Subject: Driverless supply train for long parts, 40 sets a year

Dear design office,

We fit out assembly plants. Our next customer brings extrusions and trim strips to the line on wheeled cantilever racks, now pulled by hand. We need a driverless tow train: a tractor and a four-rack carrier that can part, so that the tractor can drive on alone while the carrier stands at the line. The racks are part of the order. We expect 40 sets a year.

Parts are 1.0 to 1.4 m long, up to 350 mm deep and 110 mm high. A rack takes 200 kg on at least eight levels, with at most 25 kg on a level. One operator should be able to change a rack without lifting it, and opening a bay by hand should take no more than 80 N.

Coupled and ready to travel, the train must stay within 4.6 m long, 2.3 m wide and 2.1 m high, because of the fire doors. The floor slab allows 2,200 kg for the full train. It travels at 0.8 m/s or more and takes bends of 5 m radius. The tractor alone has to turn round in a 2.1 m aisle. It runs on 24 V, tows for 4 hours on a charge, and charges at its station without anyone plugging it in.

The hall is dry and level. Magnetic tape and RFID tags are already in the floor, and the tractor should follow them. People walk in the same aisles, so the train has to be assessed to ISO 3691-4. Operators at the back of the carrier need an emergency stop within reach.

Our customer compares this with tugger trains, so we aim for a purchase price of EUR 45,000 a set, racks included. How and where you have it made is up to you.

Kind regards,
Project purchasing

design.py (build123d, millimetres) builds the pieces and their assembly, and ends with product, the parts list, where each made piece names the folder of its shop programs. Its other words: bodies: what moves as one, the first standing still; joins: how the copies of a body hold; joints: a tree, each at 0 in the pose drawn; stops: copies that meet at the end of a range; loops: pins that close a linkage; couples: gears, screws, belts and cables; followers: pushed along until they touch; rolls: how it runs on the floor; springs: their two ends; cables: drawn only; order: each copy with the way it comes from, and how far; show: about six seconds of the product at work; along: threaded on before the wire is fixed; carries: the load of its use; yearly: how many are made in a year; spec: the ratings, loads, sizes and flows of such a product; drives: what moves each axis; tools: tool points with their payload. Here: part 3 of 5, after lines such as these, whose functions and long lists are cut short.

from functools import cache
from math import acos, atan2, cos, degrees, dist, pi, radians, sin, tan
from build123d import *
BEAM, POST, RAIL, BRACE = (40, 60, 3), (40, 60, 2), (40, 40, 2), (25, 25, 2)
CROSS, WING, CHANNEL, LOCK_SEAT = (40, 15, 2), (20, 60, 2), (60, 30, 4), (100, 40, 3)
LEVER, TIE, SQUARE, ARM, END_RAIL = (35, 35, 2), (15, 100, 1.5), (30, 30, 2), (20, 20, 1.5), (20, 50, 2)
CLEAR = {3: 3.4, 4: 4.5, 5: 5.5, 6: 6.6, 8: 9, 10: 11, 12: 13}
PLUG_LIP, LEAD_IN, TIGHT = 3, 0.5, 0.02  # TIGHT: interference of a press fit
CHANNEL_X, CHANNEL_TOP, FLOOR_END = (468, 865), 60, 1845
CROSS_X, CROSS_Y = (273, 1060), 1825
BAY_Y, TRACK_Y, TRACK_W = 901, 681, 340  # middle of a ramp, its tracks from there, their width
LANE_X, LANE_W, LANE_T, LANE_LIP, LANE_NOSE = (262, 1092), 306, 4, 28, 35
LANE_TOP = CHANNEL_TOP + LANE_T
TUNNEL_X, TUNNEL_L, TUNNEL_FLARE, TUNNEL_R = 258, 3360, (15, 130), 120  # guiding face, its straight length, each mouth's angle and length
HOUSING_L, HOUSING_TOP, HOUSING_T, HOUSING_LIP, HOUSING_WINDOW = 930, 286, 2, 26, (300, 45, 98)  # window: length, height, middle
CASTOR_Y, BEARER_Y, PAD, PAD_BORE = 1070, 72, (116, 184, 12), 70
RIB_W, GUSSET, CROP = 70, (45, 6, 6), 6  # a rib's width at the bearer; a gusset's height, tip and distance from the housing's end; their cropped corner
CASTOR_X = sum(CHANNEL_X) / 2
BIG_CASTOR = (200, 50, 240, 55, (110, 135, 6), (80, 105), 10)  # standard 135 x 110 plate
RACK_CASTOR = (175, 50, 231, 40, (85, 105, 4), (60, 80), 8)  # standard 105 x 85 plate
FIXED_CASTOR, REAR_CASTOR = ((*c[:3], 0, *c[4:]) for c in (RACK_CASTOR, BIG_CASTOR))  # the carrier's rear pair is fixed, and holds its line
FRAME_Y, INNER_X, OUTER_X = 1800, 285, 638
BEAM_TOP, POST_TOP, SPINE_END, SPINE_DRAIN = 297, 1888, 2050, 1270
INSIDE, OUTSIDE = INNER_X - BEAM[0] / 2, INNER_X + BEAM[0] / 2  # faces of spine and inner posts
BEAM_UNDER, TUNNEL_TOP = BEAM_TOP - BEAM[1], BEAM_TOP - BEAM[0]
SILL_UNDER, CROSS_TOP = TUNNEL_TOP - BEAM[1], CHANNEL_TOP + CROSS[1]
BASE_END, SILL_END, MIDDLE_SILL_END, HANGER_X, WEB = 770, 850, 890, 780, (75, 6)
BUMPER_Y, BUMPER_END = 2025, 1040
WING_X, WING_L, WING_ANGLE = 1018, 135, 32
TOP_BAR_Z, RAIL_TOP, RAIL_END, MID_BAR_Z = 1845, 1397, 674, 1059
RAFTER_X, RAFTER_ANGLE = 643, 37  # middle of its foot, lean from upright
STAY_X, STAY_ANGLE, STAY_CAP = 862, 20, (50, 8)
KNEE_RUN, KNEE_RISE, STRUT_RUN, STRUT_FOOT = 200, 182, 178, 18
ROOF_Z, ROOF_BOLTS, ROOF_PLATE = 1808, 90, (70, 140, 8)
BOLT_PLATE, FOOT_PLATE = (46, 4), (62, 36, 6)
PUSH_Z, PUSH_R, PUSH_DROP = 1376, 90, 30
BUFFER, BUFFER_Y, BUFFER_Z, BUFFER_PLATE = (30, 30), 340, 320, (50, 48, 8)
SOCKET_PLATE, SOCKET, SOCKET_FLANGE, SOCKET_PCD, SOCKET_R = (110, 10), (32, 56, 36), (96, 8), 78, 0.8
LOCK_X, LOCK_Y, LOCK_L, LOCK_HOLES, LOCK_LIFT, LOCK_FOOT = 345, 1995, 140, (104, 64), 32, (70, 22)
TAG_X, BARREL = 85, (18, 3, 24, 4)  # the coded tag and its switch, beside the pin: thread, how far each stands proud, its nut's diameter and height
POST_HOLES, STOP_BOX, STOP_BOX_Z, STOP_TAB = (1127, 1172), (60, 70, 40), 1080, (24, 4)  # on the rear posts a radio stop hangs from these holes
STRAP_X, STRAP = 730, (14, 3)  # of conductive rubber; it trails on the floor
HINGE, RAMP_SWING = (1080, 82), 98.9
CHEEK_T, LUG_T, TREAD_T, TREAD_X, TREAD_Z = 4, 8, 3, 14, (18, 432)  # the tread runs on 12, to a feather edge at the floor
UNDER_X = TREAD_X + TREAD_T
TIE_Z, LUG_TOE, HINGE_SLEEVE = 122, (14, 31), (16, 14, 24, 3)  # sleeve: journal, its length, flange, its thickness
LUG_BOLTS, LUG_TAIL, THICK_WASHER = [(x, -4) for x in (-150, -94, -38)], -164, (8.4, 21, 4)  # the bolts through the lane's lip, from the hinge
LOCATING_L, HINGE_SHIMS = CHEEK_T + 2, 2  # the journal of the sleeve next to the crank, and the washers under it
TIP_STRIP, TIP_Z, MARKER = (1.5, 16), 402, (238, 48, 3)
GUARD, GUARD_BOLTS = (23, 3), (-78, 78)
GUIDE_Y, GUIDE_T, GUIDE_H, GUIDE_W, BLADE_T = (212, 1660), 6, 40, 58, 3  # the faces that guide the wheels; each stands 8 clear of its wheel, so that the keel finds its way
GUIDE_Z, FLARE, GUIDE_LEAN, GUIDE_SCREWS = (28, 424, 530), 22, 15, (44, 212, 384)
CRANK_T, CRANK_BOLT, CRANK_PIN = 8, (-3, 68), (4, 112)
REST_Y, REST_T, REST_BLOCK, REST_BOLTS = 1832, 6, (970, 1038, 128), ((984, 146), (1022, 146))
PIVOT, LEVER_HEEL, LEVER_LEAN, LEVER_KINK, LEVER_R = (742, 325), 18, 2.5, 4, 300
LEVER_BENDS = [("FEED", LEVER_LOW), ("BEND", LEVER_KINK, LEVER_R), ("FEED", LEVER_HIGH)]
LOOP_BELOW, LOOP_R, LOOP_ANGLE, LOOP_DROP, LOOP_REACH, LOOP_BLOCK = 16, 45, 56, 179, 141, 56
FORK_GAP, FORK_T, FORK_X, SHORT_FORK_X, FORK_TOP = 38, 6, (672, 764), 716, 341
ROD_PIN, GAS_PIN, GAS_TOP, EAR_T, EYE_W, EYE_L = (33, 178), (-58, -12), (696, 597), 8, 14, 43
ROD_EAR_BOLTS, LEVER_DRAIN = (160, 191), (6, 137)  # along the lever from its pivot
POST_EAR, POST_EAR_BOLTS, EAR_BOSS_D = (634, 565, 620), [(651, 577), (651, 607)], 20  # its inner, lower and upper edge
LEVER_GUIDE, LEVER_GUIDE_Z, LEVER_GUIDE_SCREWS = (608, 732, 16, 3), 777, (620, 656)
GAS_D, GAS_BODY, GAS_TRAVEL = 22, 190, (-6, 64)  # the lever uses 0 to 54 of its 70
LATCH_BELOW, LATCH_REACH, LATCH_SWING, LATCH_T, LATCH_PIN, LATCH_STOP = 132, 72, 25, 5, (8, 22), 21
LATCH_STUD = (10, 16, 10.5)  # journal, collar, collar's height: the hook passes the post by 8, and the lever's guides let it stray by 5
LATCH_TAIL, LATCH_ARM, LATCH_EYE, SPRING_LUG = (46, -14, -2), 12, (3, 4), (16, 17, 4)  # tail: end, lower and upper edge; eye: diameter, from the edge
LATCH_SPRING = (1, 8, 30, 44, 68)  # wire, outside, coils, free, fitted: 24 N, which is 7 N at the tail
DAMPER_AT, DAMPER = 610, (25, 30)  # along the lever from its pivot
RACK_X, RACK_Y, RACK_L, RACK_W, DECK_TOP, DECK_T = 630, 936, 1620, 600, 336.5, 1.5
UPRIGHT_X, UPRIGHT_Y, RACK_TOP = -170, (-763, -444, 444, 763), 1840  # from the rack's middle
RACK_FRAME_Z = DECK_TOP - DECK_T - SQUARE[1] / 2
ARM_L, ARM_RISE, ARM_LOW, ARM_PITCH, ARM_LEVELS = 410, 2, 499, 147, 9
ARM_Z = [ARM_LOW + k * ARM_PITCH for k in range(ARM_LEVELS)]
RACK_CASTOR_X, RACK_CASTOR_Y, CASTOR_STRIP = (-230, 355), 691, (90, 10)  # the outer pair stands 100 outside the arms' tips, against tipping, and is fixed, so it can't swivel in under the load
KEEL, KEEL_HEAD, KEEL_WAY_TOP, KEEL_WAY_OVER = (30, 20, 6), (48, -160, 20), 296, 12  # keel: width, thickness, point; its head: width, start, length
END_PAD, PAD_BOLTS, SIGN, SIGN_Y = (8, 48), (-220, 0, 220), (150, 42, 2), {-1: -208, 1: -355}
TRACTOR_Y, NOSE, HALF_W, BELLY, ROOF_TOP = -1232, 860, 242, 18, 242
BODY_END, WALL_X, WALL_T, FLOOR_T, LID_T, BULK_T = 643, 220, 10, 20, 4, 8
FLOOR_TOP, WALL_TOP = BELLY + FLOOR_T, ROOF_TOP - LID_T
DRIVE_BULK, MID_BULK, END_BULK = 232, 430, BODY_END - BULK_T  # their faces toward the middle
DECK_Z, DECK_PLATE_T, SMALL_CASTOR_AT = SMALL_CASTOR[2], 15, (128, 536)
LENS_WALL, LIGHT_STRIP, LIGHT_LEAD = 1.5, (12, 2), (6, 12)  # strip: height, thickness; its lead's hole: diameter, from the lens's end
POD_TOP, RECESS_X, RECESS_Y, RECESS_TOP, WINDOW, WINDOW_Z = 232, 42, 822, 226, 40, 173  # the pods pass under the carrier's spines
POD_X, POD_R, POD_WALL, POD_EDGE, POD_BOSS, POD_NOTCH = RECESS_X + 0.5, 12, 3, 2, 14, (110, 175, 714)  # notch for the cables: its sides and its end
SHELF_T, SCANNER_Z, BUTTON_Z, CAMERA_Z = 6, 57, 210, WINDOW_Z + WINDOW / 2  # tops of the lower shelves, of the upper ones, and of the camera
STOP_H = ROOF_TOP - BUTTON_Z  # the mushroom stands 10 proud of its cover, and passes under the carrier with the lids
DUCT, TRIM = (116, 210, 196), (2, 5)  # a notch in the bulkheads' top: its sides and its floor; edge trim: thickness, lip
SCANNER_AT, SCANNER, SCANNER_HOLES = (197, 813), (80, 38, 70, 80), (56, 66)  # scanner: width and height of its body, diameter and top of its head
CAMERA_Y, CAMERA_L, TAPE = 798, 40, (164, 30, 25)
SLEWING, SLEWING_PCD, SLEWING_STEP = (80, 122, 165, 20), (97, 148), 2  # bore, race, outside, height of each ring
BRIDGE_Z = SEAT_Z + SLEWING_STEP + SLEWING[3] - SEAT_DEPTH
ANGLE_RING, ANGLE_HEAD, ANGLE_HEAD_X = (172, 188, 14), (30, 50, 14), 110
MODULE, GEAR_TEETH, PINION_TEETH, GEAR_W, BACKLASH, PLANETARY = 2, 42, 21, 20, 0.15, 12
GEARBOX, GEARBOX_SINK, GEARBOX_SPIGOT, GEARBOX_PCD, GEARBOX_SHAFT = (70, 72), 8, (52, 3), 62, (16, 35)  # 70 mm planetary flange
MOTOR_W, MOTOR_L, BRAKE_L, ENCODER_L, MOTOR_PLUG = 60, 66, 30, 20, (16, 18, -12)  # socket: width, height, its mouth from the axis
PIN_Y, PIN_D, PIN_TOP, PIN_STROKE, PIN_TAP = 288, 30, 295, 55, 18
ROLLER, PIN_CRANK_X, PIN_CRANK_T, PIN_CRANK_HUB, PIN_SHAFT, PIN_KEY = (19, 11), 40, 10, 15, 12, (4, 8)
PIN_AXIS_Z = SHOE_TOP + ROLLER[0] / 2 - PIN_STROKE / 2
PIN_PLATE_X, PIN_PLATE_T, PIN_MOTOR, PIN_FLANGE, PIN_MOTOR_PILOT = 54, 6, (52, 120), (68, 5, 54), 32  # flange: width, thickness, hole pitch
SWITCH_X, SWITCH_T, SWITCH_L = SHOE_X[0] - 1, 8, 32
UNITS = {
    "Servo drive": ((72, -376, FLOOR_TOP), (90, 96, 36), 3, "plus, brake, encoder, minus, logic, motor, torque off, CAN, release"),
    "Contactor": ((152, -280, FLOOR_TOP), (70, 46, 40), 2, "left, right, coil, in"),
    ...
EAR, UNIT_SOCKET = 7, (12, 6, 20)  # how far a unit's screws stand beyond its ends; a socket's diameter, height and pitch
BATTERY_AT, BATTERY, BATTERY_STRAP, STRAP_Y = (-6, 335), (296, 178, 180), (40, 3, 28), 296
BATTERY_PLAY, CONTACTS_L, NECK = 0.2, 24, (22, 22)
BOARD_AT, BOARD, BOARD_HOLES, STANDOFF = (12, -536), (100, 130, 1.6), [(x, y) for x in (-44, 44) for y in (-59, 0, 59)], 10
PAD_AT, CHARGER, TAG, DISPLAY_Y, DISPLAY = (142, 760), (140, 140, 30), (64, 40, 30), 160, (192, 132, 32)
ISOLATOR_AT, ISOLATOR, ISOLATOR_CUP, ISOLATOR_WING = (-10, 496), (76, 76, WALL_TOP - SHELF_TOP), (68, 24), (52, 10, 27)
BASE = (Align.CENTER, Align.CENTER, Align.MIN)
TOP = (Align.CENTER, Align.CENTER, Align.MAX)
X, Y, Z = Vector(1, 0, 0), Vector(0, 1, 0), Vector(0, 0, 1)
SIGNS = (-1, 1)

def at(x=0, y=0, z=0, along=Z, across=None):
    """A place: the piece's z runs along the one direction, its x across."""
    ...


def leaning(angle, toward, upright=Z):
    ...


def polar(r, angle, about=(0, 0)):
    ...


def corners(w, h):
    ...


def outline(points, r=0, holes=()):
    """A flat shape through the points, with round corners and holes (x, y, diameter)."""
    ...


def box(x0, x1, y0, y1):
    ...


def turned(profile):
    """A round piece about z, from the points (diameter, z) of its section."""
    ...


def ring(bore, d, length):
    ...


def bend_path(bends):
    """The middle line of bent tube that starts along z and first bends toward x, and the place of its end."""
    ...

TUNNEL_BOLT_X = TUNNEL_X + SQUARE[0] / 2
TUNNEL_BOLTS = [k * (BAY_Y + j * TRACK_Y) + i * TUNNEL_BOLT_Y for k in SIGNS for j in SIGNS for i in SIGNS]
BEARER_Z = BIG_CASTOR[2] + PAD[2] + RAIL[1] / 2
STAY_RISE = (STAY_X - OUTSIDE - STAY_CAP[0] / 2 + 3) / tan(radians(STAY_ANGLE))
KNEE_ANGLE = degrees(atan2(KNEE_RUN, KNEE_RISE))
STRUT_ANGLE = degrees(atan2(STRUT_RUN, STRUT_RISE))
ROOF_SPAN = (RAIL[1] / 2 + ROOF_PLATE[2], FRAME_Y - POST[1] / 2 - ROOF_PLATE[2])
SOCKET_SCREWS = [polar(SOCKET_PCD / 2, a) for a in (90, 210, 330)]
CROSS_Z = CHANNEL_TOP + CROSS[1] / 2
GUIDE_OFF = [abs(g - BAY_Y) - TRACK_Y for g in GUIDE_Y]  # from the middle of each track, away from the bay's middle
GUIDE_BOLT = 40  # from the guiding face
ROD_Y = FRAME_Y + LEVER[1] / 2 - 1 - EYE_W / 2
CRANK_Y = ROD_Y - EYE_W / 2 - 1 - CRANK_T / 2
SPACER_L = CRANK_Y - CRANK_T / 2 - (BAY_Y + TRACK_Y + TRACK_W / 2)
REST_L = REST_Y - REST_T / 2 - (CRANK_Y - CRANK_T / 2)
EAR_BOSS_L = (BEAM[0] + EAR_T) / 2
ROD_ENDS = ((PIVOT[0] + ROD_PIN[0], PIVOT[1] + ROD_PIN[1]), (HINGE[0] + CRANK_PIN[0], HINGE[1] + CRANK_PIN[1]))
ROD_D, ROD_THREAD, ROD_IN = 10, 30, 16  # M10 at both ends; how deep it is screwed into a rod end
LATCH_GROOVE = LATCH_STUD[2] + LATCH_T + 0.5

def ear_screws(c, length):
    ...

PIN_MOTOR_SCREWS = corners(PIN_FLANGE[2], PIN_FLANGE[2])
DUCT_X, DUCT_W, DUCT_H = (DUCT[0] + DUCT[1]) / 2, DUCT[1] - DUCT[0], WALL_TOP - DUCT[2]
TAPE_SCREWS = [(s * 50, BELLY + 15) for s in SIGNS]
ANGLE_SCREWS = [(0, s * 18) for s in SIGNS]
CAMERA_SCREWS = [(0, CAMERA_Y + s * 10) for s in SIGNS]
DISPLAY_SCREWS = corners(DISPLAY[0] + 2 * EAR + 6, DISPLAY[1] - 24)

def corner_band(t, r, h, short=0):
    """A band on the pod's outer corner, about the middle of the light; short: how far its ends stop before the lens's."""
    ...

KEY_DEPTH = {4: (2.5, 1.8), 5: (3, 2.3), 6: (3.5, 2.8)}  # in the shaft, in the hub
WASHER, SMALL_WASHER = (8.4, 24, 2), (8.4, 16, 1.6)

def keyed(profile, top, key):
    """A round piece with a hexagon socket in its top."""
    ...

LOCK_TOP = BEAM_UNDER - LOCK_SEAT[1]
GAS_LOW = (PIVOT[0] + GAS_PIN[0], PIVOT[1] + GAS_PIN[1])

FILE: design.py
def make_gearbox_sun():
    """The input stage, clamped on the motor's shaft."""
    low = -GEARBOX[1]
    return turned([(14, low + 8.1), (30, low + 8.1), (30, -50), (18, -50), (18, -40.5), (0, -40.5), (0, low + 20), (14, low + 20)])


def servo_block(length, bore):
    w, h, mouth = MOTOR_PLUG
    with BuildPart() as p:
        with BuildSketch():
            RectangleRounded(MOTOR_W, MOTOR_W, 8)
        extrude(amount=-length)
        with Locations((-MOTOR_W / 2, mouth - h / 2, -length / 2)):
            Box(2 * w, h, w)  # keyed socket, on the side toward the steering axis, with its mouth up
        add(turned(bore), mode=Mode.SUBTRACT)
    return p.part


def make_motor_stator():
    return servo_block(MOTOR_L, [(0, 0), (14.1, 0), (14.1, -10), (35, -10), (35, 10 - MOTOR_L), (14.1, 10 - MOTOR_L), (14.1, -MOTOR_L), (0, -MOTOR_L)])


def make_motor_rotor():
    end = -MOTOR_L - BRAKE_L - 8
    return turned([(0, 20), (14, 20), (14, -10.1), (34, -10.1), (34, 10.1 - MOTOR_L), (14, 10.1 - MOTOR_L), (14, end), (0, end)])


def make_motor_brake():
    return servo_block(BRAKE_L, [(0, 0), (14.1, 0), (14.1, -BRAKE_L), (0, -BRAKE_L)])


def make_motor_encoder():
    return servo_block(ENCODER_L, [(0, 0), (14.1, 0), (14.1, -9), (0, -9)])


PIN_SHAFT_L = PIN_PLATE_X + PIN_PLATE_T - PIN_CRANK_X


def make_pin_motor():
    """z = 0 is its flange; the shaft stands out along +z."""
    (d, length), (w, t, _), bore = PIN_MOTOR, PIN_FLANGE, PIN_SHAFT + 0.1
    with BuildPart() as p:
        add(turned([(0, -length), (d - 4, -length), (d - 4, -54), (d, -54), (d, 0), (PIN_MOTOR_PILOT, 0), (PIN_MOTOR_PILOT, 5), (bore, 5), (bore, -10), (20.2, -10), (20.2, -16.2), (0, -16.2)]))
        extrude(outline(box(-w / 2, w / 2, -w / 2, w / 2), 5, [(0, 0, d - 1), *[(*c, CLEAR[5]) for c in PIN_MOTOR_SCREWS]]), -t)
    return p.part


def make_pin_motor_shaft():
    (w, length), d = PIN_KEY, PIN_SHAFT
    with BuildPart() as p:
        add(turned([(0, -16.1), (20, -16.1), (20, -10.1), (d, -10.1), (d, PIN_SHAFT_L), (0, PIN_SHAFT_L)]))
        with BuildSketch(at(d / 2 - KEY_DEPTH[w][0], 0, PIN_SHAFT_L - PIN_CRANK_T / 2, X, Z)):
            SlotOverall(length, w - TIGHT)
        extrude(amount=w, mode=Mode.SUBTRACT)
    return p.part


def make_cam_roller():
    d, w = ROLLER
    return keyed([(0, -PIN_CRANK_T), (8, -PIN_CRANK_T), (8, 0), (15, 0), (15, 1), (d, 1), (d, 1 + w), (0, 1 + w)], 1 + w, 4)


def make_pin_switch():
    """z = 0 is its sensing face."""
    t = SWITCH_T - 1
    return turned([(0, 0), (12, 0), (12, t), (18, t), (18, t + 4), (12, t + 4), (12, SWITCH_L), (0, SWITCH_L)])


def make_barrel(wall, length):
    """A threaded barrel with its lock nut behind the wall; z = 0 is its face."""
    d, proud, nut, h = BARREL
    return turned([(0, 0), (d, 0), (d, proud + wall), (nut, proud + wall), (nut, proud + wall + h), (d, proud + wall + h), (d, length), (0, length)])


def unit_sockets(name):
    """Each socket's name, and its place on the unit's top."""
    columns, names = UNITS[name][2], UNITS[name][3].split(", ")
    return dict(zip(names, (place.position for place in GridLocations(UNIT_SOCKET[2], UNIT_SOCKET[2], columns, len(names) // columns).local_locations)))


def ears(length):
    return outline(box(-length / 2 - 2 * EAR, length / 2 + 2 * EAR, -10, 10), 3, [(*c, CLEAR[4]) for c in ear_screws((0, 0), length)])


def make_unit(name):
    """A cased unit on a foot plate with two screw holes; keyed sockets stand on its top."""
    length, w, h = UNITS[name][1]
    with BuildPart() as p:
        with BuildSketch():
            RectangleRounded(length, w, 3)
        extrude(amount=h - UNIT_SOCKET[1])
        extrude(ears(length), 3)
        with Locations(*unit_sockets(name).values()):
            Cylinder(UNIT_SOCKET[0] / 2, h, align=BASE)
    return p.part


def make_floor_unit(size):
    """A unit that hangs under a shelf by its two ears, with its coil toward the floor."""
    length, w, h = size
    with BuildPart() as p:
        with BuildSketch():
            RectangleRounded(length, w, 4)
        extrude(amount=-h)
        extrude(ears(length), -3)
    return p.part


BATTERY_SOCKETS = {"plus": (0, 166), "minus": (20, 126), "data": (40, 166)}


def make_battery():
    length, w, h = BATTERY
    with BuildPart() as p:
        Box(length, w, h, align=BASE)
        fillet(p.edges().filter_by(Axis.Y).group_by(Axis.Z)[-1], 4)
        with Locations(*[(0, STRAP_Y - BATTERY_AT[1] + s * (BATTERY_STRAP[0] / 2 + BATTERY_PLAY + 3), h) for s in SIGNS]):
            Box(length - 20, 6, BATTERY_STRAP[1], align=BASE)  # ribs beside the strap
        with Locations(*[at(length / 2, *c, X) for c in BATTERY_SOCKETS.values()]):
            Cylinder(UNIT_SOCKET[0] / 2, UNIT_SOCKET[1], align=BASE)
    return p.part


def make_touchscreen():
    length, w, h = DISPLAY
    with BuildPart() as p:
        Box(length, w, h, align=TOP)
        extrude(outline(box(-length / 2 - 18, length / 2 + 18, -w / 2, w / 2), 3, [(*c, 5) for c in DISPLAY_SCREWS]), -8)
        with BuildSketch():
            RectangleRounded(length - 25, w - 25, 4)
        extrude(amount=LID_T - 1)
    return p.part


ISOLATOR_SOCKETS = {"in": (10, 30), "out": (-10, 30)}

def make_isolator():
    """It stands on the deck. Its wing lies in a cup, under the lid's face, and has an eye for a padlock."""
    (length, w, h), (cup, deep), (span, t, rise) = ISOLATOR, ISOLATOR_CUP, ISOLATOR_WING
    with BuildPart() as p:
        with BuildSketch():
            RectangleRounded(length, w, 6)
        extrude(amount=h)
        extrude(ears(length), 3)
        with Locations((0, 0, h)):
            Hole(cup / 2, deep)
        extrude(Plane.XZ * outline(box(-span / 2, span / 2, h - deep - 4, h - deep + rise), 4, [(span / 2 - 9, h - 7, 8)]), t / 2, both=True)
        with Locations(*[at(length / 2, *c, X) for c in ISOLATOR_SOCKETS.values()]):
            Cylinder(UNIT_SOCKET[0] / 2, UNIT_SOCKET[1], align=BASE)
    return p.part


def mushroom(low, top):
    """The section of a stop button's stem and its 40 mm head."""
    return [(18, low), (18, top - 11), (40, top - 11), (40, top - 4), (32, top), (0, top)]


def make_stop_button():
    d = NECK[0]
    return turned([(0, -SHELF_T - 8), (d, -SHELF_T - 8), (d, 0), (28, 0), (28, 12), *mushroom(12, STOP_H)])


def make_stop_box():
    """z = 0 lies on the post; it hangs by its tab."""
    (w, h, deep), (tab, t) = STOP_BOX, STOP_TAB
    holes = [(0, z - STOP_BOX_Z, CLEAR[5]) for z in POST_HOLES]
    with BuildPart() as p:
        with BuildSketch():
            RectangleRounded(w, h, 6)
        extrude(amount=deep)
        chamfer(p.faces().sort_by(Axis.Z)[-1].edges(), 2)
        extrude(outline(box(-tab / 2, tab / 2, 0, holes[-1][1] + tab / 2), 4, holes), t)
    return p.part


def make_stop_knob():
    return turned([(0, STOP_BOX[2]), *mushroom(STOP_BOX[2], STOP_BOX[2] + 20)])


def make_release_key():
    with BuildPart() as p:
        add(make_panel_unit(28, 8))
        extrude(Plane.XZ * outline(box(-9, 9, 4, 21), 3), 1.5, both=True)
    return p.part


def make_panel_unit(d, h):
    """A round head on a threaded neck for the standard hole of 22.5."""
    return turned([(0, -NECK[1]), (NECK[0], -NECK[1]), (NECK[0], 0), (d, 0), (d, h - 2), (d - 4, h), (0, h)])


def make_stop_contacts():
    """The contact block, whose ring nut holds the button."""
    return turned([(22, 0), (30, 0), (30, CONTACTS_L), (0, CONTACTS_L), (0, 9), (22, 9)])


def make_scanner():
    w, h, d, top = SCANNER
    with BuildPart() as p:
        with BuildSketch():
            RectangleRounded(w, w, 14)
        extrude(amount=h)
        Cylinder(d / 2, top, align=BASE)
        with Locations(*corners(*SCANNER_HOLES)):
            Cylinder(2, 10, align=BASE, mode=Mode.SUBTRACT)
    return p.part


def make_camera():
    with BuildPart() as p:
        Box(WINDOW, CAMERA_L, WINDOW, align=TOP)
        with Locations(*[(x, y - CAMERA_Y) for x, y in CAMERA_SCREWS]):
            Hole(2, 10)
    return p.part


def make_tape_sensor():
    with BuildPart() as p:
        with Locations((0, 0, BELLY + 2)):
            Box(*TAPE, align=(Align.CENTER, Align.MIN, Align.MIN))
        with Locations(*[at(x, 0, z, -Y) for x, z in TAPE_SCREWS]):
            Hole(CLEAR[4] / 2)
    return p.part


def make_light_strip():
    h, t = LIGHT_STRIP
    return corner_band(t, POD_R + t, h, LIGHT_LEAD[1] / 2)


def make_grommet(d, t=BULK_T):
    return turned([(d - 6, -2), (d, -2), (d + 3, 0), (d, 0), (d, t), (d + 6, t), (d + 6, t + 2), (d - 6, t + 2)])


def make_edge_trim():
    """It grips the edge of a bulkhead's notch, and the lid shuts it in; z = 0 is the bulkhead's top."""
    t, lip = TRIM
    with BuildPart() as p:
        for grow, wide, mode in ((lip, BULK_T / 2 + t, Mode.ADD), (-t, BULK_T / 2 + t, Mode.SUBTRACT)):
            with BuildSketch(Plane.XZ):
                RectangleRounded(DUCT_W + 2 * grow, 2 * (DUCT_H + grow), 8 + grow)
            extrude(amount=wide, both=True, mode=mode)
        with BuildSketch(Plane.XZ):
            Rectangle(2 * DUCT_W, 4 * DUCT_H)
            RectangleRounded(DUCT_W, 2 * DUCT_H, 8, mode=Mode.SUBTRACT)
        extrude(amount=BULK_T / 2, both=True, mode=Mode.SUBTRACT)
        split(bisect_by=Plane.XY, keep=Keep.BOTTOM)
    return p.part


def make_slewing_ring(bore, d, screws):
    with BuildPart() as p:
        add(ring(bore, d, SLEWING[3]))
        with Locations(*screws):
            Hole(3)
    return p.part


def make_angle_sensor():
    """It reads the magnetic ring; z = 0 lies against the bridge, and its socket stands through it."""
    with BuildPart() as p:
        Box(*ANGLE_HEAD, align=TOP)
        Cylinder(UNIT_SOCKET[0] / 2, UNIT_SOCKET[1], align=BASE)
        with Locations(*ANGLE_SCREWS):
            Hole(2, 12)
    return p.part


def make_standoff():
    with BuildPart() as p:
        with BuildSketch():
            RegularPolygon(2.75, 6, major_radius=False)
        extrude(amount=STANDOFF)
        Cylinder(1.5, 6, align=TOP)
        with Locations((0, 0, STANDOFF)):
            Hole(1.5, 7)
    return p.part


# ======== Where each copy goes, what holds it, and in which order

PLACES, BODIES, JOINS = {}, {"carrier": []}, []
JOINTS, STOPS, LOOPS, COUPLES, FOLLOWERS, SPRINGS, DRIVES, WHEELS = [], [], [], [], [], [], [], []
# Screws in tapped holes go in with medium threadlocker; nuts have a nylon ring, or are jammed.
REACH = 120  # how far a piece comes in a straight line, where its step gives no other length
QUARTERS = {"front left": (-1, -1), "front right": (1, -1), "rear left": (-1, 1), "rear right": (1, 1)}


class Bench:
    """A place to build: it shifts and mirrors the sizes of one quarter, and notes each copy's place, body, joins and step."""

    def __init__(self, body, origin=Vector(), signs=(1, 1), steps=None):
        self.body, self.origin, self.signs, self.steps = body, origin, signs, [] if steps is None else steps
        self.hand = signs[0] * signs[1]

    def way(self, v):
        v = Vector(v)
        return Vector(v.X * self.signs[0], v.Y * self.signs[1], v.Z)

    def point(self, p):
        return self.origin + self.way(p)

    def view(self, sx=1, sy=1, origin=(0, 0, 0), body=None):
        return Bench(body or self.body, self.point(origin), (self.signs[0] * sx, self.signs[1] * sy), self.steps)

    def aside(self, body=None):
        """A bench for a group that is built on its own."""
        return Bench(body or self.body, self.origin, self.signs)

    def note(self, piece, place, body=None, even="y"):
        """One copy. In a mirrored quarter the axis of its own along which it is even is reversed."""
        x, z = (self.way(v) * (self.hand if even == k else 1) for k, v in (("x", place.x_dir), ("z", place.z_dir)))
        PLACES.setdefault(piece, []).append(Plane(self.point(place.origin), x_dir=x, z_dir=z).location)
        name = f"{piece}-{len(PLACES[piece])}"
        BODIES.setdefault(body or self.body, []).append(name)
        return name

    def step(self, names, way=Z, travel=None, path=None):
        move = {"path": [list(self.way(v)) for v in path]} if path else {"from": list(self.way(way)), "travel": travel or REACH}
        self.steps.append({"put": names, **(move if self.steps else {})})

    def put(self, piece, place, way=Z, travel=None, path=None, body=None, even="y", **joins):
        """One step: a copy, or one at each place of a list. weld=, glue= and press= name what each is joined to."""
        names = [self.note(piece, p, body, even) for p in (place if isinstance(place, list) else [place])]
        JOINS.extend([name, other, kind] for kind, others in joins.items() for name in names for other in ([others] if isinstance(others, str) else others))
        self.step(names, way, travel, path)
        return names if isinstance(place, list) else names[0]

    def screw(self, size, points, along, travel=None, body=None, path=None):
        return self.put(size, [at(*p, along) for p in points], along, travel, path, body)

    def rivet_nuts(self, d, points, along, wall):
        self.put(f"Rivet nut M{d}", [at(*p, along) for p in points], along, 20, crimp=wall)

    def take(self, name, group, way=Z, travel=None, path=None):
        self.steps.append({"group": name, "steps": group.steps})
        self.step(["@" + name], way, travel, path)

    def joint(self, name, kind, on, point, axis, **words):
        """The joint of the body of the same name."""
        axis = self.way(axis) * (self.hand if kind == "hinge" else 1)
        JOINTS.append({"name": name, "type": kind, "on": on, "moves": name, "at": list(self.point(point)), "axis": list(axis), **words})

    def loop(self, a, b, point):
        LOOPS.append({"between": [a, b], "at": list(self.point(point)), "axis": [0, 1, 0]})

    def spring(self, copy, low, high, point, length):
        SPRINGS.append({"copy": copy, "from": [low, list(self.point(point))], "to": [high, list(self.point(Vector(point) + Z * length))]})


def stop(joint, value, *between):
    STOPS.append({"joint": joint, "at": value, "between": list(between)})


def fit_castor(bench, kind, size, name, x, y, trails, screw):
    """A castor under the bench's body, with its four screws and its wheel; one with a trail swivels."""
    d, _, h, trail, (_, _, t), holes, _ = size
    seat = at(x, y, bench_floor(size) + h, across=trails.cross(Z))
    axle = Plane(seat.from_local_coords((0, trail, d / 2 - h)), x_dir=Z, z_dir=seat.x_dir)
    fork = f"{name} swivel" if trail else bench.body
    parts = [bench.note(f"{kind} castor plate", seat, even="x")] if trail else []
    parts += [bench.note(f"{kind} castor fork", seat, fork, "x"), *[bench.note(f"{kind} castor {word}", axle, f"{name} wheel") for word in ("wheel", "tyre")]]
    bench.step(parts, -Z)
    for s in SIGNS:  # past the fork, then up
        way = [-Z * (int(screw.split("x")[1]) + 2), seat.x_dir * s * 35, -Z * h]
        bench.screw(screw, [seat.from_local_coords((s * holes[0] / 2, k * holes[1] / 2, -t)) for k in SIGNS], -Z, path=way)
    if trail:
        bench.joint(fork, "hinge", bench.body, seat.origin, Z)
    bench.joint(f"{name} wheel", "hinge", fork, axle.origin, axle.z_dir)
    return [f"{name} wheel", parts[-1]]


def bench_floor(size):
    return LANE_TOP if size in (RACK_CASTOR, FIXED_CASTOR) else 0


BUFFER_X = RACK_X - RACK_W / 2 - BUFFER[1]


def weld_carrier(bench):
    """The carrier's weldment, from the floor channels up. Returns the copies that other pieces are fastened to."""
    got = {}
    for sx in SIGNS:
        side = bench.view(sx).aside()
        first = side.put("Floor channel", at(CHANNEL_X[0], -FLOOR_END, CHANNEL_TOP, Y), even="x")
        crosses = {0: side.put("Cross tube", at(CROSS_X[0], 0, CROSS_Z, X), weld=first)}
        channels = [first, side.put("Floor channel", at(CHANNEL_X[1], -FLOOR_END, CHANNEL_TOP, Y), -Z, even="x", weld=crosses[0])]
        sills = {}
        for sy in SIGNS:
            bay = side.view(1, sy)
            crosses[sy] = got["cross", sx, sy] = bay.put("Cross tube", at(CROSS_X[0], CROSS_Y, CROSS_Z, X), weld=channels)
            for y in (BAY_Y - TRACK_Y, BAY_Y + TRACK_Y):
                bay.put("Lane", at(0, y, CHANNEL_TOP), weld=channels)
            plates = [bay.put("Housing plate", at(x, RACK_Y, CHANNEL_TOP, across=X * s), weld=c) for x, s, c in zip(CHANNEL_X, SIGNS, channels)]
            bay.put("Keel way", at(CHANNEL_X[0] - KEEL_WAY_OVER, RACK_Y, KEEL_WAY_TOP - CHANNEL[1], X), even="x", weld=plates)
            bearers = bay.put("Castor bearer", [at(CHANNEL_X[0] + HOUSING_T / 2, CASTOR_Y + s * BEARER_Y, BEARER_Z, X) for s in SIGNS], weld=plates)
            for x, s, wall, c in zip(CHANNEL_X, SIGNS, plates, channels):
                face = x - s * HOUSING_T / 2
                bay.put("Housing rib", at(face, CASTOR_Y + BEARER_Y - (RAIL[0] + HOUSING_T) / 2, CHANNEL_TOP, across=-X * s), weld=[wall, c, bearers[1]])
                bay.put("Housing gusset", at(face, RACK_Y + HOUSING_L / 2 - GUSSET[2], CHANNEL_TOP, across=-X * s), weld=[wall, c])
            bay.put("Castor pad", at(CASTOR_X, CASTOR_Y, BIG_CASTOR[2] + PAD[2] / 2), -Z, weld=bearers)
        for k, cross in crosses.items():
            frame, y = side.view(1, k or 1), abs(k) * CROSS_Y
            hanger = got["hanger", sx, k] = frame.put("Hanger", at(HANGER_X, y, CROSS_TOP), weld=cross)
            web = frame.put("Tunnel web", at(OUTSIDE + WEB[1] / 2, y - abs(k) * (WEB[0] - CROSS[0]) / 2), weld=cross)
            sills[k] = got["sill", sx, k] = frame.put("Sill" if k else "Middle sill", at(OUTSIDE, y, SILL_UNDER + BEAM[1] / 2, X), even="x", weld=[hanger, web])
            if k:
                frame.put("Rest bracket", at(0, REST_Y), weld=cross)
        spine = got["spine", sx] = side.put("Spine", at(INNER_X, -sx * SPINE_END, BEAM_TOP - BEAM[1] / 2, Y * sx), weld=list(sills.values()))
        for k, sill in sills.items():
            got["beam", sx, k] = side.put("Base beam", at(OUTSIDE, k * FRAME_Y, BEAM_TOP - BEAM[0] / 2, X, Z), weld=[sill, spine])
        bench.take(f"{'left' if sx < 0 else 'right'} floor", side, X * sx)
        if sx < 0:
            ties = bench.put("Tunnel beam", [at(-INSIDE, k * FRAME_Y, BEAM_TOP - BEAM[0] / 2, X, Z) for k in (-1, 0, 1)], weld=spine)
            ties = [*ties, bench.put("Socket plate", at(0, TRACTOR_Y - PIN_Y, TUNNEL_TOP + SOCKET_PLATE[1] / 2), weld=spine)]
        else:
            JOINS.extend([tie, spine, "weld"] for tie in ties)
    for k in (-1, 0, 1):
        frame, y = bench.view(1, k or 1), abs(k) * FRAME_Y
        posts = [frame.view(sx).put("Inner post" if k else "Middle post", at(INNER_X, y, BEAM_TOP), even="x" if k else "y", weld=got["spine", sx]) for sx in SIGNS]
        frame.put("Cross bar", [at(-INSIDE, y, z, X) for z in (TOP_BAR_Z, RAIL_TOP - POST[1] / 2 if k else MID_BAR_Z)], Y, 100, weld=posts)
        if k < 0:
            frame.put("Push bar", at(-INNER_X, y + POST[1] / 2, PUSH_Z, Y, -Z), Y, even="y", weld=posts)
        for sx, post in zip(SIGNS, posts):
            q, spine, beam = frame.view(sx), got["spine", sx], got["beam", sx, k]
            got["post", sx, k] = post
            if not k:
                cap = q.put("Stay cap", at(OUTSIDE, 0, TUNNEL_TOP + STAY_RISE + STAY_CAP[1] / 2), X, weld=post)
                q.put("Stay", at(STAY_X, 0, TUNNEL_TOP, leaning(STAY_ANGLE, -X), leaning(STAY_ANGLE, Z, X)), X, weld=[cap, got["sill", sx, 0]])
                continue
            for s in SIGNS:
                q.put("Foot plate", at(INNER_X, y + s * (POST[1] + FOOT_PLATE[2]) / 2, BEAM_TOP), Y * s, 100, weld=spine)
            outer = got["outer", sx, k] = q.put("Outer post", at(OUTER_X, y, BEAM_TOP, Z, -Y), even="x", weld=beam)
            rail = got["rail", sx, k] = q.put("Side rail", at(OUTSIDE, y, RAIL_TOP - RAIL[1] / 2, X), weld=[post, outer])
            q.put("Rafter", at(RAFTER_X, y, RAIL_TOP, leaning(RAFTER_ANGLE, -X), leaning(RAFTER_ANGLE, Z, X)), weld=[post, rail])
            bumper = got["bumper", sx, k] = q.put("Bumper", at(OUTSIDE, BUMPER_Y, BEAM_TOP - BEAM[1] / 2, X), Y, even="x", weld=spine)
            q.put("Wing", at(WING_X, BUMPER_Y - BEAM[0] / 2, BEAM_TOP - BEAM[1] / 2, leaning(WING_ANGLE, -Y, X), leaning(WING_ANGLE, X, Y)), weld=bumper)
            for x, face, ends in ((INNER_X, POST[1] / 2, [post, spine]), (OUTER_X, BEAM[0] / 2, [outer, bumper])):
                q.put("Knee brace", at(x, y + face + KNEE_RUN, BEAM_TOP, leaning(KNEE_ANGLE, -Y), leaning(KNEE_ANGLE, Z, Y)), Y, weld=ends)
            q.put("Strut", at(HANGER_X, FLOOR_END + STRUT_RUN, BEAM_UNDER, leaning(STRUT_ANGLE, -Y, -Z), leaning(STRUT_ANGLE, -Z, Y)), Y, weld=[bumper, got["hanger", sx, k]])
            for piece, s in zip(("Short fork", "Lever fork"), SIGNS):
                q.put(piece, at(0, y + s * (FORK_GAP + FORK_T) / 2), X, weld=beam)
            got["catch", sx, k] = q.put("Latch pin", at(LATCH.X - LATCH_REACH, y + BEAM[0] / 2, LATCH.Z, Y), Y, 40, weld=outer)
            q.put("Buffer plate", [at(BUFFER_X - BUFFER_PLATE[2] / 2, RACK_Y + s * BUFFER_Y, BEAM_TOP) for s in SIGNS], weld=spine)
    got["lock"] = bench.put("Lock seat", at(LOCK_X - LOCK_L / 2, -LOCK_Y, BEAM_UNDER - LOCK_SEAT[1] / 2, X), -Z, weld=got["bumper", 1, -1])
    return got


def fit_tunnel_rail(side, name):
    flare, length = TUNNEL_FLARE
    mouth = polar(length, flare - 90, polar(TUNNEL_R, 180 + flare, (TUNNEL_BOLT_X + TUNNEL_R, -TUNNEL_L / 2)))
    bench = side.aside()
    rail = bench.put("Tunnel rail", at(*mouth, CHANNEL_TOP - SQUARE[1] / 2, leaning(flare, -X, Y), leaning(flare, Y, X)))
    bench.rivet_nuts(8, [(TUNNEL_BOLT_X, y, CHANNEL_TOP) for y in TUNNEL_BOLTS], Z, rail)
    side.take(f"{name} tunnel rail", bench, -Z)
    for piece, z in (("Small washer", LANE_TOP), ("Bolt M8x20", LANE_TOP + SMALL_WASHER[2])):
        side.screw(piece, [(TUNNEL_BOLT_X, y, z) for y in TUNNEL_BOLTS], Z, 30)


def fit_lugs(q):
    """A hinge lug on each lip of a bay's two lanes. Returns those of the outer lane."""
    lugs = []
    for y in (BAY_Y - TRACK_Y, BAY_Y + TRACK_Y):
        for s in SIGNS:
            lip = q.view(1, s, (HINGE[0], y + s * LANE_W / 2, HINGE[1]))
            lugs.append(lip.put("Hinge lug", at(0, LUG_T / 2)))
            for piece, out in (("Thick washer", LUG_T), ("Nut M8", LUG_T + THICK_WASHER[2])):  # held in place from above, as the castor's housing stands close by
                lip.put(piece, [at(x, out, z, Y) for x, z in LUG_BOLTS])
            lip.screw("Bolt M8x30", [(x, -LANE_T, z) for x, z in LUG_BOLTS], -Y, 35)
    return lugs[2:]


def dress_carrier(bench, got):
    """What is bolted and pressed on after the zinc bath."""
    t = ROOF_PLATE[2]
    for name, sx in zip(("left", "right"), SIGNS):
        fit_tunnel_rail(bench.view(sx), name)
    for name, (sx, sy) in QUARTERS.items():
        q = bench.view(sx, sy)
        got["lugs", sx, sy] = fit_lugs(q)
        roof = q.aside()
        beam = roof.put("Roof tube", at(INNER_X, ROOF_SPAN[0], ROOF_Z, Y))
        for y, s in zip(ROOF_SPAN, SIGNS):
            roof.put("Roof plate", at(INNER_X, y + s * t / 2, ROOF_Z), Y * s, weld=beam)
        q.take(f"{name} roof beam", roof)
        levels = [ROOF_Z + s * ROOF_BOLTS / 2 for s in SIGNS]
        face, foot = FRAME_Y + POST[1] / 2, BEAM_TOP + FOOT_PLATE[1] / 2
        q.put("Bolt plate", at(INNER_X, face + BOLT_PLATE[1] / 2, ROOF_Z), Y)
        q.screw("Bolt M8x90", [(INNER_X, face + BOLT_PLATE[1], z) for z in levels], Y)
        q.screw("Bolt M8x90", [(INNER_X, face + FOOT_PLATE[2], foot)], Y, 100)
        q.screw("Nut M8", [(INNER_X, face - POST[1] - FOOT_PLATE[2], foot)], -Y, 30)
        q.screw("Nut M8", [(INNER_X, ROOF_SPAN[1], z) for z in levels], -Y, 25)
        if sy > 0:
            q.screw("Bolt M8x70", [(INNER_X, -ROOF_SPAN[0], z) for z in levels], -Y, 80)
            q.screw("Nut M8", [(INNER_X, ROOF_SPAN[0], z) for z in levels], Y, 20)
            q.put("Square plug", at(INNER_X, 0, POST_TOP), press=got["post", sx, 0])
        q.put("Post plug", at(INNER_X, FRAME_Y, POST_TOP), press=got["post", sx, sy])
        q.put("Square plug", at(RAIL_END, FRAME_Y, RAIL_TOP - RAIL[1] / 2, X), X, press=got["rail", sx, sy])
        q.put("Beam plug", at(INNER_X, SPINE_END, BEAM_TOP - BEAM[1] / 2, Y), Y, press=got["spine", sx])
        q.put("Beam plug", at(BUMPER_END, BUMPER_Y, BEAM_TOP - BEAM[1] / 2, X), X, press=got["bumper", sx, sy])
        got["buffer", sx, sy] = q.screw("Rack buffer", [(BUFFER_X, RACK_Y + s * BUFFER_Y, BUFFER_Z) for s in SIGNS], X, 20)
        face, ear = FRAME_Y + BEAM[0] / 2, q.aside()
        holder = ear.put("Post ear", at(0, face + EAR_T / 2))
        ear.put("Ear boss", at(GAS_TOP[0], face - EAR_BOSS_L, GAS_TOP[1], -Y), -Y, weld=holder)
        q.screw("Post sleeve", [(x, face - BEAM[0], z) for x, z in POST_EAR_BOLTS], Y, 50)
        q.take(f"{name} post ear", ear, X)
        for piece, y, s, travel in (("Bolt M8x60", EAR_T, 1, 70), ("Small washer", -BEAM[0], -1, 30), ("Nut M8", -BEAM[0] - SMALL_WASHER[2], -1, 30)):
            q.screw(piece, [(x, face + y, z) for x, z in POST_EAR_BOLTS], Y * s, travel)
        for s in SIGNS:
            side = q.view(1, s, (0, FRAME_Y + s * BEAM[0] / 2, LEVER_GUIDE_Z))
            side.rivet_nuts(6, [(x, 0, 0) for x in LEVER_GUIDE_SCREWS], Y, got["outer", sx, sy])
            side.put("Lever guide", at(0, LEVER_GUIDE[3] / 2), Y, even="z")
            side.screw("Button screw M6x16", [(x, LEVER_GUIDE[3], 0) for x in LEVER_GUIDE_SCREWS], Y)
        if sy > 0:
            q.rivet_nuts(5, [(OUTER_X, face, z) for z in POST_HOLES], Y, got["outer", sx, sy])
            q.step([q.note(piece, at(OUTER_X, face, STOP_BOX_Z, Y, -X), even="x") for piece in ("Stop box", "Stop knob")], Y)
            q.screw("Screw M5x16", [(OUTER_X, face + STOP_TAB[1], z) for z in POST_HOLES], Y)
        got["rest", sx, sy] = q.put("Rest block", at(0, REST_Y - REST_T / 2 - REST_L / 2))
        q.screw("Bolt M8x25", [(x, REST_Y + REST_T / 2, z) for x, z in REST_BOLTS], Y, 40)
        kind, size = ("Carrier", BIG_CASTOR) if sy < 0 else ("Rear", REAR_CASTOR)
        WHEELS.append(fit_castor(bench, kind, size, f"carrier {name}", sx * CASTOR_X, sy * CASTOR_Y, Y, "Bolt M10x16"))
    y, z = TRACTOR_Y - PIN_Y, TUNNEL_TOP + SOCKET_PLATE[1]
    bench.put("Socket", at(0, y, z), travel=60)
    bench.screw("Bolt M8x16", [(u, y + v, z + SOCKET_FLANGE[1]) for u, v in SOCKET_SCREWS], Z, 30)
    bench.put("Carrier tag", at(TAG_X, y, TUNNEL_TOP - BARREL[1]), travel=40)
    holes = [(LOCK_X + u, v - LOCK_Y) for u, v in corners(*LOCK_HOLES)]
    bench.rivet_nuts(6, [(*c, LOCK_TOP) for c in holes], -Z, got["lock"])
    lock = [bench.note("Floor lock", at(LOCK_X, -LOCK_Y, LOCK_TOP)), bench.note("Lock foot", at(LOCK_X, -LOCK_Y, LOCK_LIFT), "floor lock")]
    bench.step(lock, -Y)
    bench.screw("Screw M6x20", [(*c, LOCK_TOP - 6) for c in holes], -Z, 25)
    # The foot meets the floor at the end of this range; the pedal goes on, and squeezes the spring inside
    bench.joint("floor lock", "slide", "carrier", (LOCK_X, -LOCK_Y, LOCK_TOP - 60), -Z, range=[0, LOCK_LIFT], holds_by=lock)
    y = CROSS[0] / 2 - CROSS_Y
    bench.rivet_nuts(5, [(-STRAP_X, y, CROSS_Z)], Y, got["cross", -1, -1])
    bench.put("Earthing strap", at(-STRAP_X, y + STRAP[1] / 2, CROSS_Z), -Z)
    bench.screw("Screw M5x16", [(-STRAP_X, y + STRAP[1], CROSS_Z)], Y, 20)


LEVER_FOOT = at(*(Vector(PIVOT[0], FRAME_Y, PIVOT[1]) - leaning(LEVER_LEAN, -X) * LEVER_HEEL), leaning(LEVER_LEAN, -X), leaning(LEVER_LEAN, Z, X))
LEVER_HEAD = Plane(LEVER_FOOT.location * bend_path(LEVER_BENDS)[1].location)
LATCH = LEVER_HEAD.from_local_coords((0, LEVER[1] / 2, -LATCH_BELOW))


def lever_swing():
    """How far the lever turns while the ramp goes down."""
    pin = polar(dist((0, 0), CRANK_PIN), degrees(atan2(CRANK_PIN[1], CRANK_PIN[0])) - RAMP_SWING, HINGE)
    arm, reach, rod = dist((0, 0), ROD_PIN), dist(PIVOT, pin), dist(*ROD_ENDS)
    low = atan2(pin[1] - PIVOT[1], pin[0] - PIVOT[0]) + acos((arm**2 + reach**2 - rod**2) / (2 * arm * reach))
    return int(10 * degrees(atan2(ROD_PIN[1], ROD_PIN[0]) - low)) / 10


LEVER_SWING = lever_swing()


def strut_between(a, b, y):
    """The place of a piece that points from a to b, which are given as x, z."""
    along = Vector(b[0] - a[0], 0, b[1] - a[1]).normalized()
    return at(a[0], y, a[1], along, Y.cross(along))


def fit_ramp(q, name, lugs, rest):
    ramp = q.view(origin=(HINGE[0], BAY_Y, HINGE[1])).aside(f"{name} ramp")
    tie, tracks = ramp.put("Ramp tie", at(UNDER_X + TIE[0] / 2, -TRACK_Y - TRACK_W / 2, TIE_Z, Y)), []
    for s, piece, guide in zip(SIGNS, ("Inner tread", "Outer tread"), GUIDE_OFF):
        track = ramp.view(1, s, (0, s * TRACK_Y, 0))
        hand = "" if track.hand > 0 else " left"
        inner = track.put("Ramp cheek", at(0, (CHEEK_T - TRACK_W) / 2), Y, weld=tie)
        tread = track.put(piece + hand, at(TREAD_X, along=X), -X, even="x", weld=[tie, inner])
        outer = track.put("Ramp cheek", at(0, (TRACK_W - CHEEK_T) / 2), Y, weld=[tie, tread])
        track.put("Ramp skid" + hand, at(), X, weld=[inner, outer])
        tracks.append((track, tread, guide))
    face = TRACK_W / 2 + SPACER_L
    track.put("Crank spacer", [at(x, face, z, Y) for x, z in (CRANK_BOLT, CRANK_PIN)], Y, weld=outer)
    for k, (track, tread, guide) in enumerate(tracks):
        horn, hand = track.aside(), "right" if track.hand > 0 else "left"
        foot = horn.put(f"Guide foot {hand}", at(TREAD_X - GUIDE_T / 2, guide))
        horn.put(f"Guide blade {hand}", at(TREAD_X - GUIDE_T, guide), -X, weld=foot)
        track.take(f"{name} wheel guide {k + 1}", horn, -X)
        track.screw("Button screw M6x10", [(UNDER_X, guide + GUIDE_BOLT, z) for z in GUIDE_SCREWS], X)
        track.put("Tip strip", at(UNDER_X + TIP_STRIP[0] / 2, 0, TIP_Z), X, glue=tread)
        track.put("Reflector", at(UNDER_X + TIE[0] + MARKER[2] / 2, 0, TIE_Z + 4), X, glue=tie)
        track.put("Reflector guard", [at(UNDER_X, 0, TIE_Z + s * (TIE[1] + GUARD[1]) / 2) for s in SIGNS], X)
        for piece, s, travel in (("Bolt M6x120", -1, 150), ("Nut M6", 1, 20)):
            track.screw(piece, [(UNDER_X + TIE[0] / 2, y, TIE_Z + s * (TIE[1] / 2 + GUARD[1])) for y in GUARD_BOLTS], Z * s, travel)
    crank = track.put("Ramp crank", at(0, face + CRANK_T / 2), Y)
    track.screw("Bolt M8x20", [(CRANK_BOLT[0], face + CRANK_T, CRANK_BOLT[1])], Y)
    q.take(f"{name} ramp", ramp, X)
    # Washers are added or left out under the locating sleeve until the ramp's guides line up with the lanes
    *floating, located = [q.view(1, s, (HINGE[0], y + s * (LANE_W / 2 + LUG_T), HINGE[1])) for y in (BAY_Y - TRACK_Y, BAY_Y + TRACK_Y) for s in SIGNS]
    for k in range(HINGE_SHIMS):
        located.put("Washer", at(0, k * WASHER[2], 0, Y), -Z, 50)
    for lug, sleeve, bolt, seat, length in ((located, "Locating sleeve", "Bolt M8x20", HINGE_SHIMS * WASHER[2], LOCATING_L), *[(lug, "Hinge sleeve", "Bolt M8x25", 0, HINGE_SLEEVE[1]) for lug in floating]):
        for piece, out in ((sleeve, seat), (bolt, seat + length + HINGE_SLEEVE[3])):
            lug.screw(piece, [(0, out, 0)], Y, 28)
    q.joint(f"{name} ramp", "hinge", "carrier", (HINGE[0], BAY_Y, HINGE[1]), Y, range=[0, RAMP_SWING])
    stop(f"{name} ramp", 0, crank, rest)
    stop(f"{name} ramp", RAMP_SWING, tread, lugs[0])
    stop(f"{name} lever", LEVER_SWING, tread, lugs[0])


def fit_rod(q, name):
    """The link from lever to crank, with a rod end and a jam nut on each of its threads; it is set so that ramp and lever reach their stops together."""
    y = ROD_Y
    rod, top = q.aside(f"{name} rod"), strut_between(*ROD_ENDS, y)
    rod.put("Link rod", top.offset(EYE_L - ROD_IN))
    for end in (top, strut_between(*ROD_ENDS[::-1], y)):
        rod.put("Jam nut", end.offset(EYE_L), -end.z_dir)
        rod.put("Rod end", end, -end.z_dir)
    q.take(f"{name} rod", rod, X + Z, 60)
    q.screw("Eye screw", [(ROD_ENDS[0][0], FRAME_Y + LEVER[1] / 2, ROD_ENDS[0][1])], -Y, 32, f"{name} lever")
    q.screw("Crank screw", [(ROD_ENDS[1][0], CRANK_Y - CRANK_T / 2, ROD_ENDS[1][1])], Y, 45, f"{name} ramp")
    q.joint(f"{name} rod", "hinge", f"{name} lever", top.origin, Y)
    q.loop(f"{name} rod", f"{name} ramp", (ROD_ENDS[1][0], y, ROD_ENDS[1][1]))

def fit_lever(q, name, post, catch):
    body, head = f"{name} lever", LEVER_HEAD
    on_head = lambda x, z, along, across: Plane(head.from_local_coords((x, 0, z)), x_dir=across, z_dir=along)
    lever = q.aside(body)
    bar = lever.put("Lever", LEVER_FOOT)
    hub = lever.put("Pivot boss", at(PIVOT[0], FRAME_Y - LEVER[1] / 2, PIVOT[1], Y), Y, weld=bar)
    lever.put("Spring ear", at(PIVOT[0], FRAME_Y, PIVOT[1]), -X, weld=bar)
    block = lever.put("Handle block", on_head(LEVER[0], 14 - LOOP_BELOW - LOOP_DROP - LOOP_BLOCK, head.z_dir, head.x_dir), X, weld=bar)
    lever.put("Loop handle", on_head(LEVER[0] / 2, -LOOP_BELOW, head.x_dir, -head.z_dir), X, weld=[bar, block])
    lever.put("Latch stud", at(*LATCH, Y), Y, weld=bar)
    pin = lever.put("Latch pin", at(*(LATCH + Z * LATCH_STOP), Y), Y, weld=bar)
    lug = LATCH - X * LATCH_ARM + Z * (LATCH_TAIL[1] - LATCH_SPRING[4])
    lever.put("Spring lug", at(*(lug - Z * SPRING_LUG[2] / 2)), Y, even="x", weld=bar)
    lever.put("Lever plug", head, head.z_dir, press=bar)
    for s in SIGNS:
        lever.put("Lever bush", at(PIVOT[0], FRAME_Y + s * LEVER[1] / 2, PIVOT[1], Y * s), Y * s, press=hub)
    on_face = lambda x, y, along: LEVER_FOOT.from_local_coords((x, y, LEVER_HEEL + along))
    half, outward = LEVER[0] / 2, LEVER_FOOT.x_dir
    lever.screw("Lever sleeve", [on_face(0, -half, along) for along in ROD_EAR_BOLTS], Y)
    lever.put("Rod ear", at(PIVOT[0], FRAME_Y + half + EAR_T / 2, PIVOT[1]), Y)
    for piece, y, s in (("Bolt M8x55", half + EAR_T, 1), ("Small washer", -half, -1), ("Nut M8", -half - SMALL_WASHER[2], -1)):
        lever.screw(piece, [on_face(0, y, along) for along in ROD_EAR_BOLTS], Y * s)
    damper = lever.put("Lever damper", at(*on_face(-half, 0, DAMPER_AT), -outward, Y), -X)
    for piece, x in (("Lever sleeve", -half), ("Small washer", half), ("Bolt M8x45", half + SMALL_WASHER[2])):
        lever.put(piece, at(*on_face(x, 0, DAMPER_AT), outward, Y), outward)
    q.take(body, lever, X)
    q.screw("Pivot screw", [(PIVOT[0], FRAME_Y - FORK_GAP / 2 - FORK_T, PIVOT[1])], Y, 80)
    q.screw("Nut M10", [(PIVOT[0], FRAME_Y - FORK_GAP / 2 - FORK_T, PIVOT[1])], -Y, 20)
    hook = q.put("Latch hook", at(*(LATCH + Y * (LATCH_STUD[2] + 0.25 + LATCH_T / 2))), Y, body=f"{name} latch")
    q.put("Clip", at(*(LATCH + Y * LATCH_GROOVE), Y, Z), -Z, 20, body=body)
    eye = lug + Y * (SPRING_LUG[1] - LATCH_EYE[1])
    q.spring(q.put("Latch spring", at(*eye), Y, body=body), body, f"{name} latch", eye, LATCH_SPRING[4])
    y = FRAME_Y - EAR_T / 2 - 1 - EYE_W / 2
    low = strut_between(GAS_LOW, GAS_TOP, y)
    q.step([q.note("Gas cylinder", low, f"{name} gas cylinder"), q.note("Gas piston", strut_between(GAS_TOP, GAS_LOW, y), f"{name} gas piston")], -Y, 40)
    for (x, z), holder in ((GAS_LOW, body), (GAS_TOP, "carrier")):
        q.screw("Eye screw", [(x, FRAME_Y - EAR_T / 2, z)], -Y, 40, holder)
    q.joint(body, "hinge", "carrier", (PIVOT[0], FRAME_Y, PIVOT[1]), Y, range=[0, LEVER_SWING], after={f"{name} latch": LATCH_SWING}, holds_by=[hook, catch])
    q.joint(f"{name} latch", "hinge", body, LATCH, Y, range=[0, LATCH_SWING])
    q.joint(f"{name} gas cylinder", "hinge", body, low.origin, Y)
    q.joint(f"{name} gas piston", "slide", f"{name} gas cylinder", low.offset(GAS_BODY).origin, -low.z_dir, range=list(GAS_TRAVEL))
    q.loop(f"{name} gas piston", "carrier", (GAS_TOP[0], y, GAS_TOP[1]))
    stop(body, 0, damper, post)
    stop(f"{name} latch", 0, hook, catch)
    stop(f"{name} latch", LATCH_SWING, hook, pin)


RACK_OUT = 1200


def fit_rack(q, name, buffers):
    body, z, half = f"{name} rack", RACK_FRAME_Z, SQUARE[0] / 2
    rack = q.view(origin=(RACK_X, RACK_Y, 0)).aside(body)
    back = rack.put("Rack side", at(half - RACK_W / 2, -RACK_L / 2, z, Y))
    rungs = rack.put("Rack rung", [at(SQUARE[0] - RACK_W / 2, y, z, X) for y in UPRIGHT_Y], X, even="x", weld=back)
    front = rack.put("Rack side", at(RACK_W / 2 - half, -RACK_L / 2, z, Y, -X), X, weld=rungs)
    rack.put("Castor strip", [at(0, s * RACK_CASTOR_Y, z - half - CASTOR_STRIP[1] / 2) for s in SIGNS], -Z, weld=[back, front])
    rack.put("Keel", at(0, 0, z - half - KEEL[1] / 2), -Z, weld=[back, front])
    uprights = [rack.put("Upright", at(UPRIGHT_X, y, z + half), weld=rung) for y, rung in zip(UPRIGHT_Y, rungs)]
    deck = rack.put("Rack deck", at(0, 0, z + half), weld=[back, front])
    for s in SIGNS:
        rack.put("End rail", at(5 - RACK_W / 2, s * (RACK_L - END_RAIL[0]) / 2, DECK_TOP + END_RAIL[1] / 2, X), Y * s, weld=deck)
    tie = rack.put("Top tie", at(UPRIGHT_X, -UPRIGHT_Y[-1] - half, RACK_TOP - half, Y), even="x", weld=uprights)
    roots = [[at(UPRIGHT_X + half, y, level, leaning(ARM_RISE, Z, X), leaning(ARM_RISE, -X)) for level in ARM_Z] for y in UPRIGHT_Y]
    arms = [arm for row, upright in zip(roots, uprights) for arm in rack.put("Arm", row, X, weld=upright)]
    plugs = rack.put("Arm plug", [root.offset(ARM_L) for row in roots for root in row], leaning(ARM_RISE, Z, X))
    JOINS.extend([plug, arm, "press"] for plug, arm in zip(plugs, arms))
    for end in (rack.view(1, s) for s in SIGNS):
        inside, level = RACK_L / 2 - END_RAIL[0] - END_PAD[0], DECK_TOP + END_RAIL[1] / 2
        end.put("End pad", at(0, inside + END_PAD[0] / 2, level), X, RACK_W)
        end.screw("Pad sleeve", [(x, inside, level) for x in PAD_BOLTS], Y, 50)
        for piece, y in (("Washer", RACK_L / 2), ("Bolt M8x45", RACK_L / 2 + WASHER[2])):
            end.screw(piece, [(x, y, level) for x in PAD_BOLTS], Y, 50)
        for x in PAD_BOLTS:
            for piece, y in (("Washer", inside), ("Nut M8", inside - WASHER[2])):
                end.screw(piece, [(x, y, level)], -Y, path=[Y * -18, X * (x or RACK_W)])
    if q.signs[0] < 0:
        rack.put("Sign", at(UPRIGHT_X - half - SIGN[2] / 2, SIGN_Y[q.signs[1]] * q.signs[1], RACK_TOP - SQUARE[1]), -X, glue=tie)
    for pair, (kind, size, x) in enumerate(zip(("Rack", "Fixed"), (RACK_CASTOR, FIXED_CASTOR), RACK_CASTOR_X)):
        for k, s in enumerate(SIGNS, 2 * pair + 1):
            fit_castor(rack, kind, size, f"{body} {k}", x, s * RACK_CASTOR_Y, X, "Bolt M8x12")
    q.take(body, rack, X, RACK_OUT)
    q.joint(body, "slide", "carrier", (RACK_X, RACK_Y, LANE_TOP), X, range=[0, RACK_OUT], comes_out=True, lifts_off=True, after={f"{name} latch": LATCH_SWING, f"{name} lever": LEVER_SWING})
    stop(body, 0, back, buffers[0])
    return deck, arms


def weld_chassis(bench):
    rear, front = ends = [bench.view(s, s) for s in (1, -1)]
    floors = [front.put("Floor plate", at(z=FLOOR_TOP))]
    walls = [end.put("Side wall", at(WALL_X + WALL_T / 2), X, weld=floors[0]) for end in ends]
    floors.insert(0, rear.put("Battery floor", at(z=FLOOR_TOP), weld=walls))
    bridge = bench.put("Bridge", at(z=BRIDGE_Z), weld=walls)
    for end, floor, piece, deck in zip(ends, floors, ("Middle bulkhead", "Drive bulkhead"), ("Battery deck", "Control deck")):
        inner = end.put(piece, at(0, DRIVE_BULK + BULK_T / 2), weld=[floor, *walls, *[bridge] * (end is front)])
        middle = end.put("Middle bulkhead", at(0, MID_BULK + BULK_T / 2), weld=[floor, *walls])
        if end is front:
            end.put("Motor plate", at(PIN_PLATE_X + PIN_PLATE_T / 2, PIN_Y, PIN_AXIS_Z), weld=[inner, floor])
            end.put("Switch plate", at(SWITCH_X - SWITCH_T / 2), weld=[inner, floor])
        top = end.put(deck, at(z=DECK_Z), weld=[middle, *walls])
        outer = end.put("End bulkhead", at(0, END_BULK + BULK_T / 2), Y, weld=[top, *walls])
        low = "Scanner shelf" if end is front else "Rubbing shelf"
        for name, seat, sides in ((low, SCANNER_Z, SIGNS), ("Button shelf", BUTTON_Z, SIGNS), ("Camera shelf", CAMERA_Z + SHELF_T, [1]), ("Nose shelf", SCANNER_Z, [1])):
            for s in sides:
                end.view(s).put(name, at(z=seat - SHELF_T / 2), Y, even="z", weld=outer)
    bench.put("Edge trim", [at(s * DUCT_X, k * (y + BULK_T / 2), WALL_TOP) for y in (DRIVE_BULK, MID_BULK) for s in SIGNS for k in SIGNS])


MOTOR_NM, MOTOR_RPM, GEARING_LOSS = 1.27, 3000, 0.92
RATIO = PLANETARY * GEAR_TEETH / PINION_TEETH
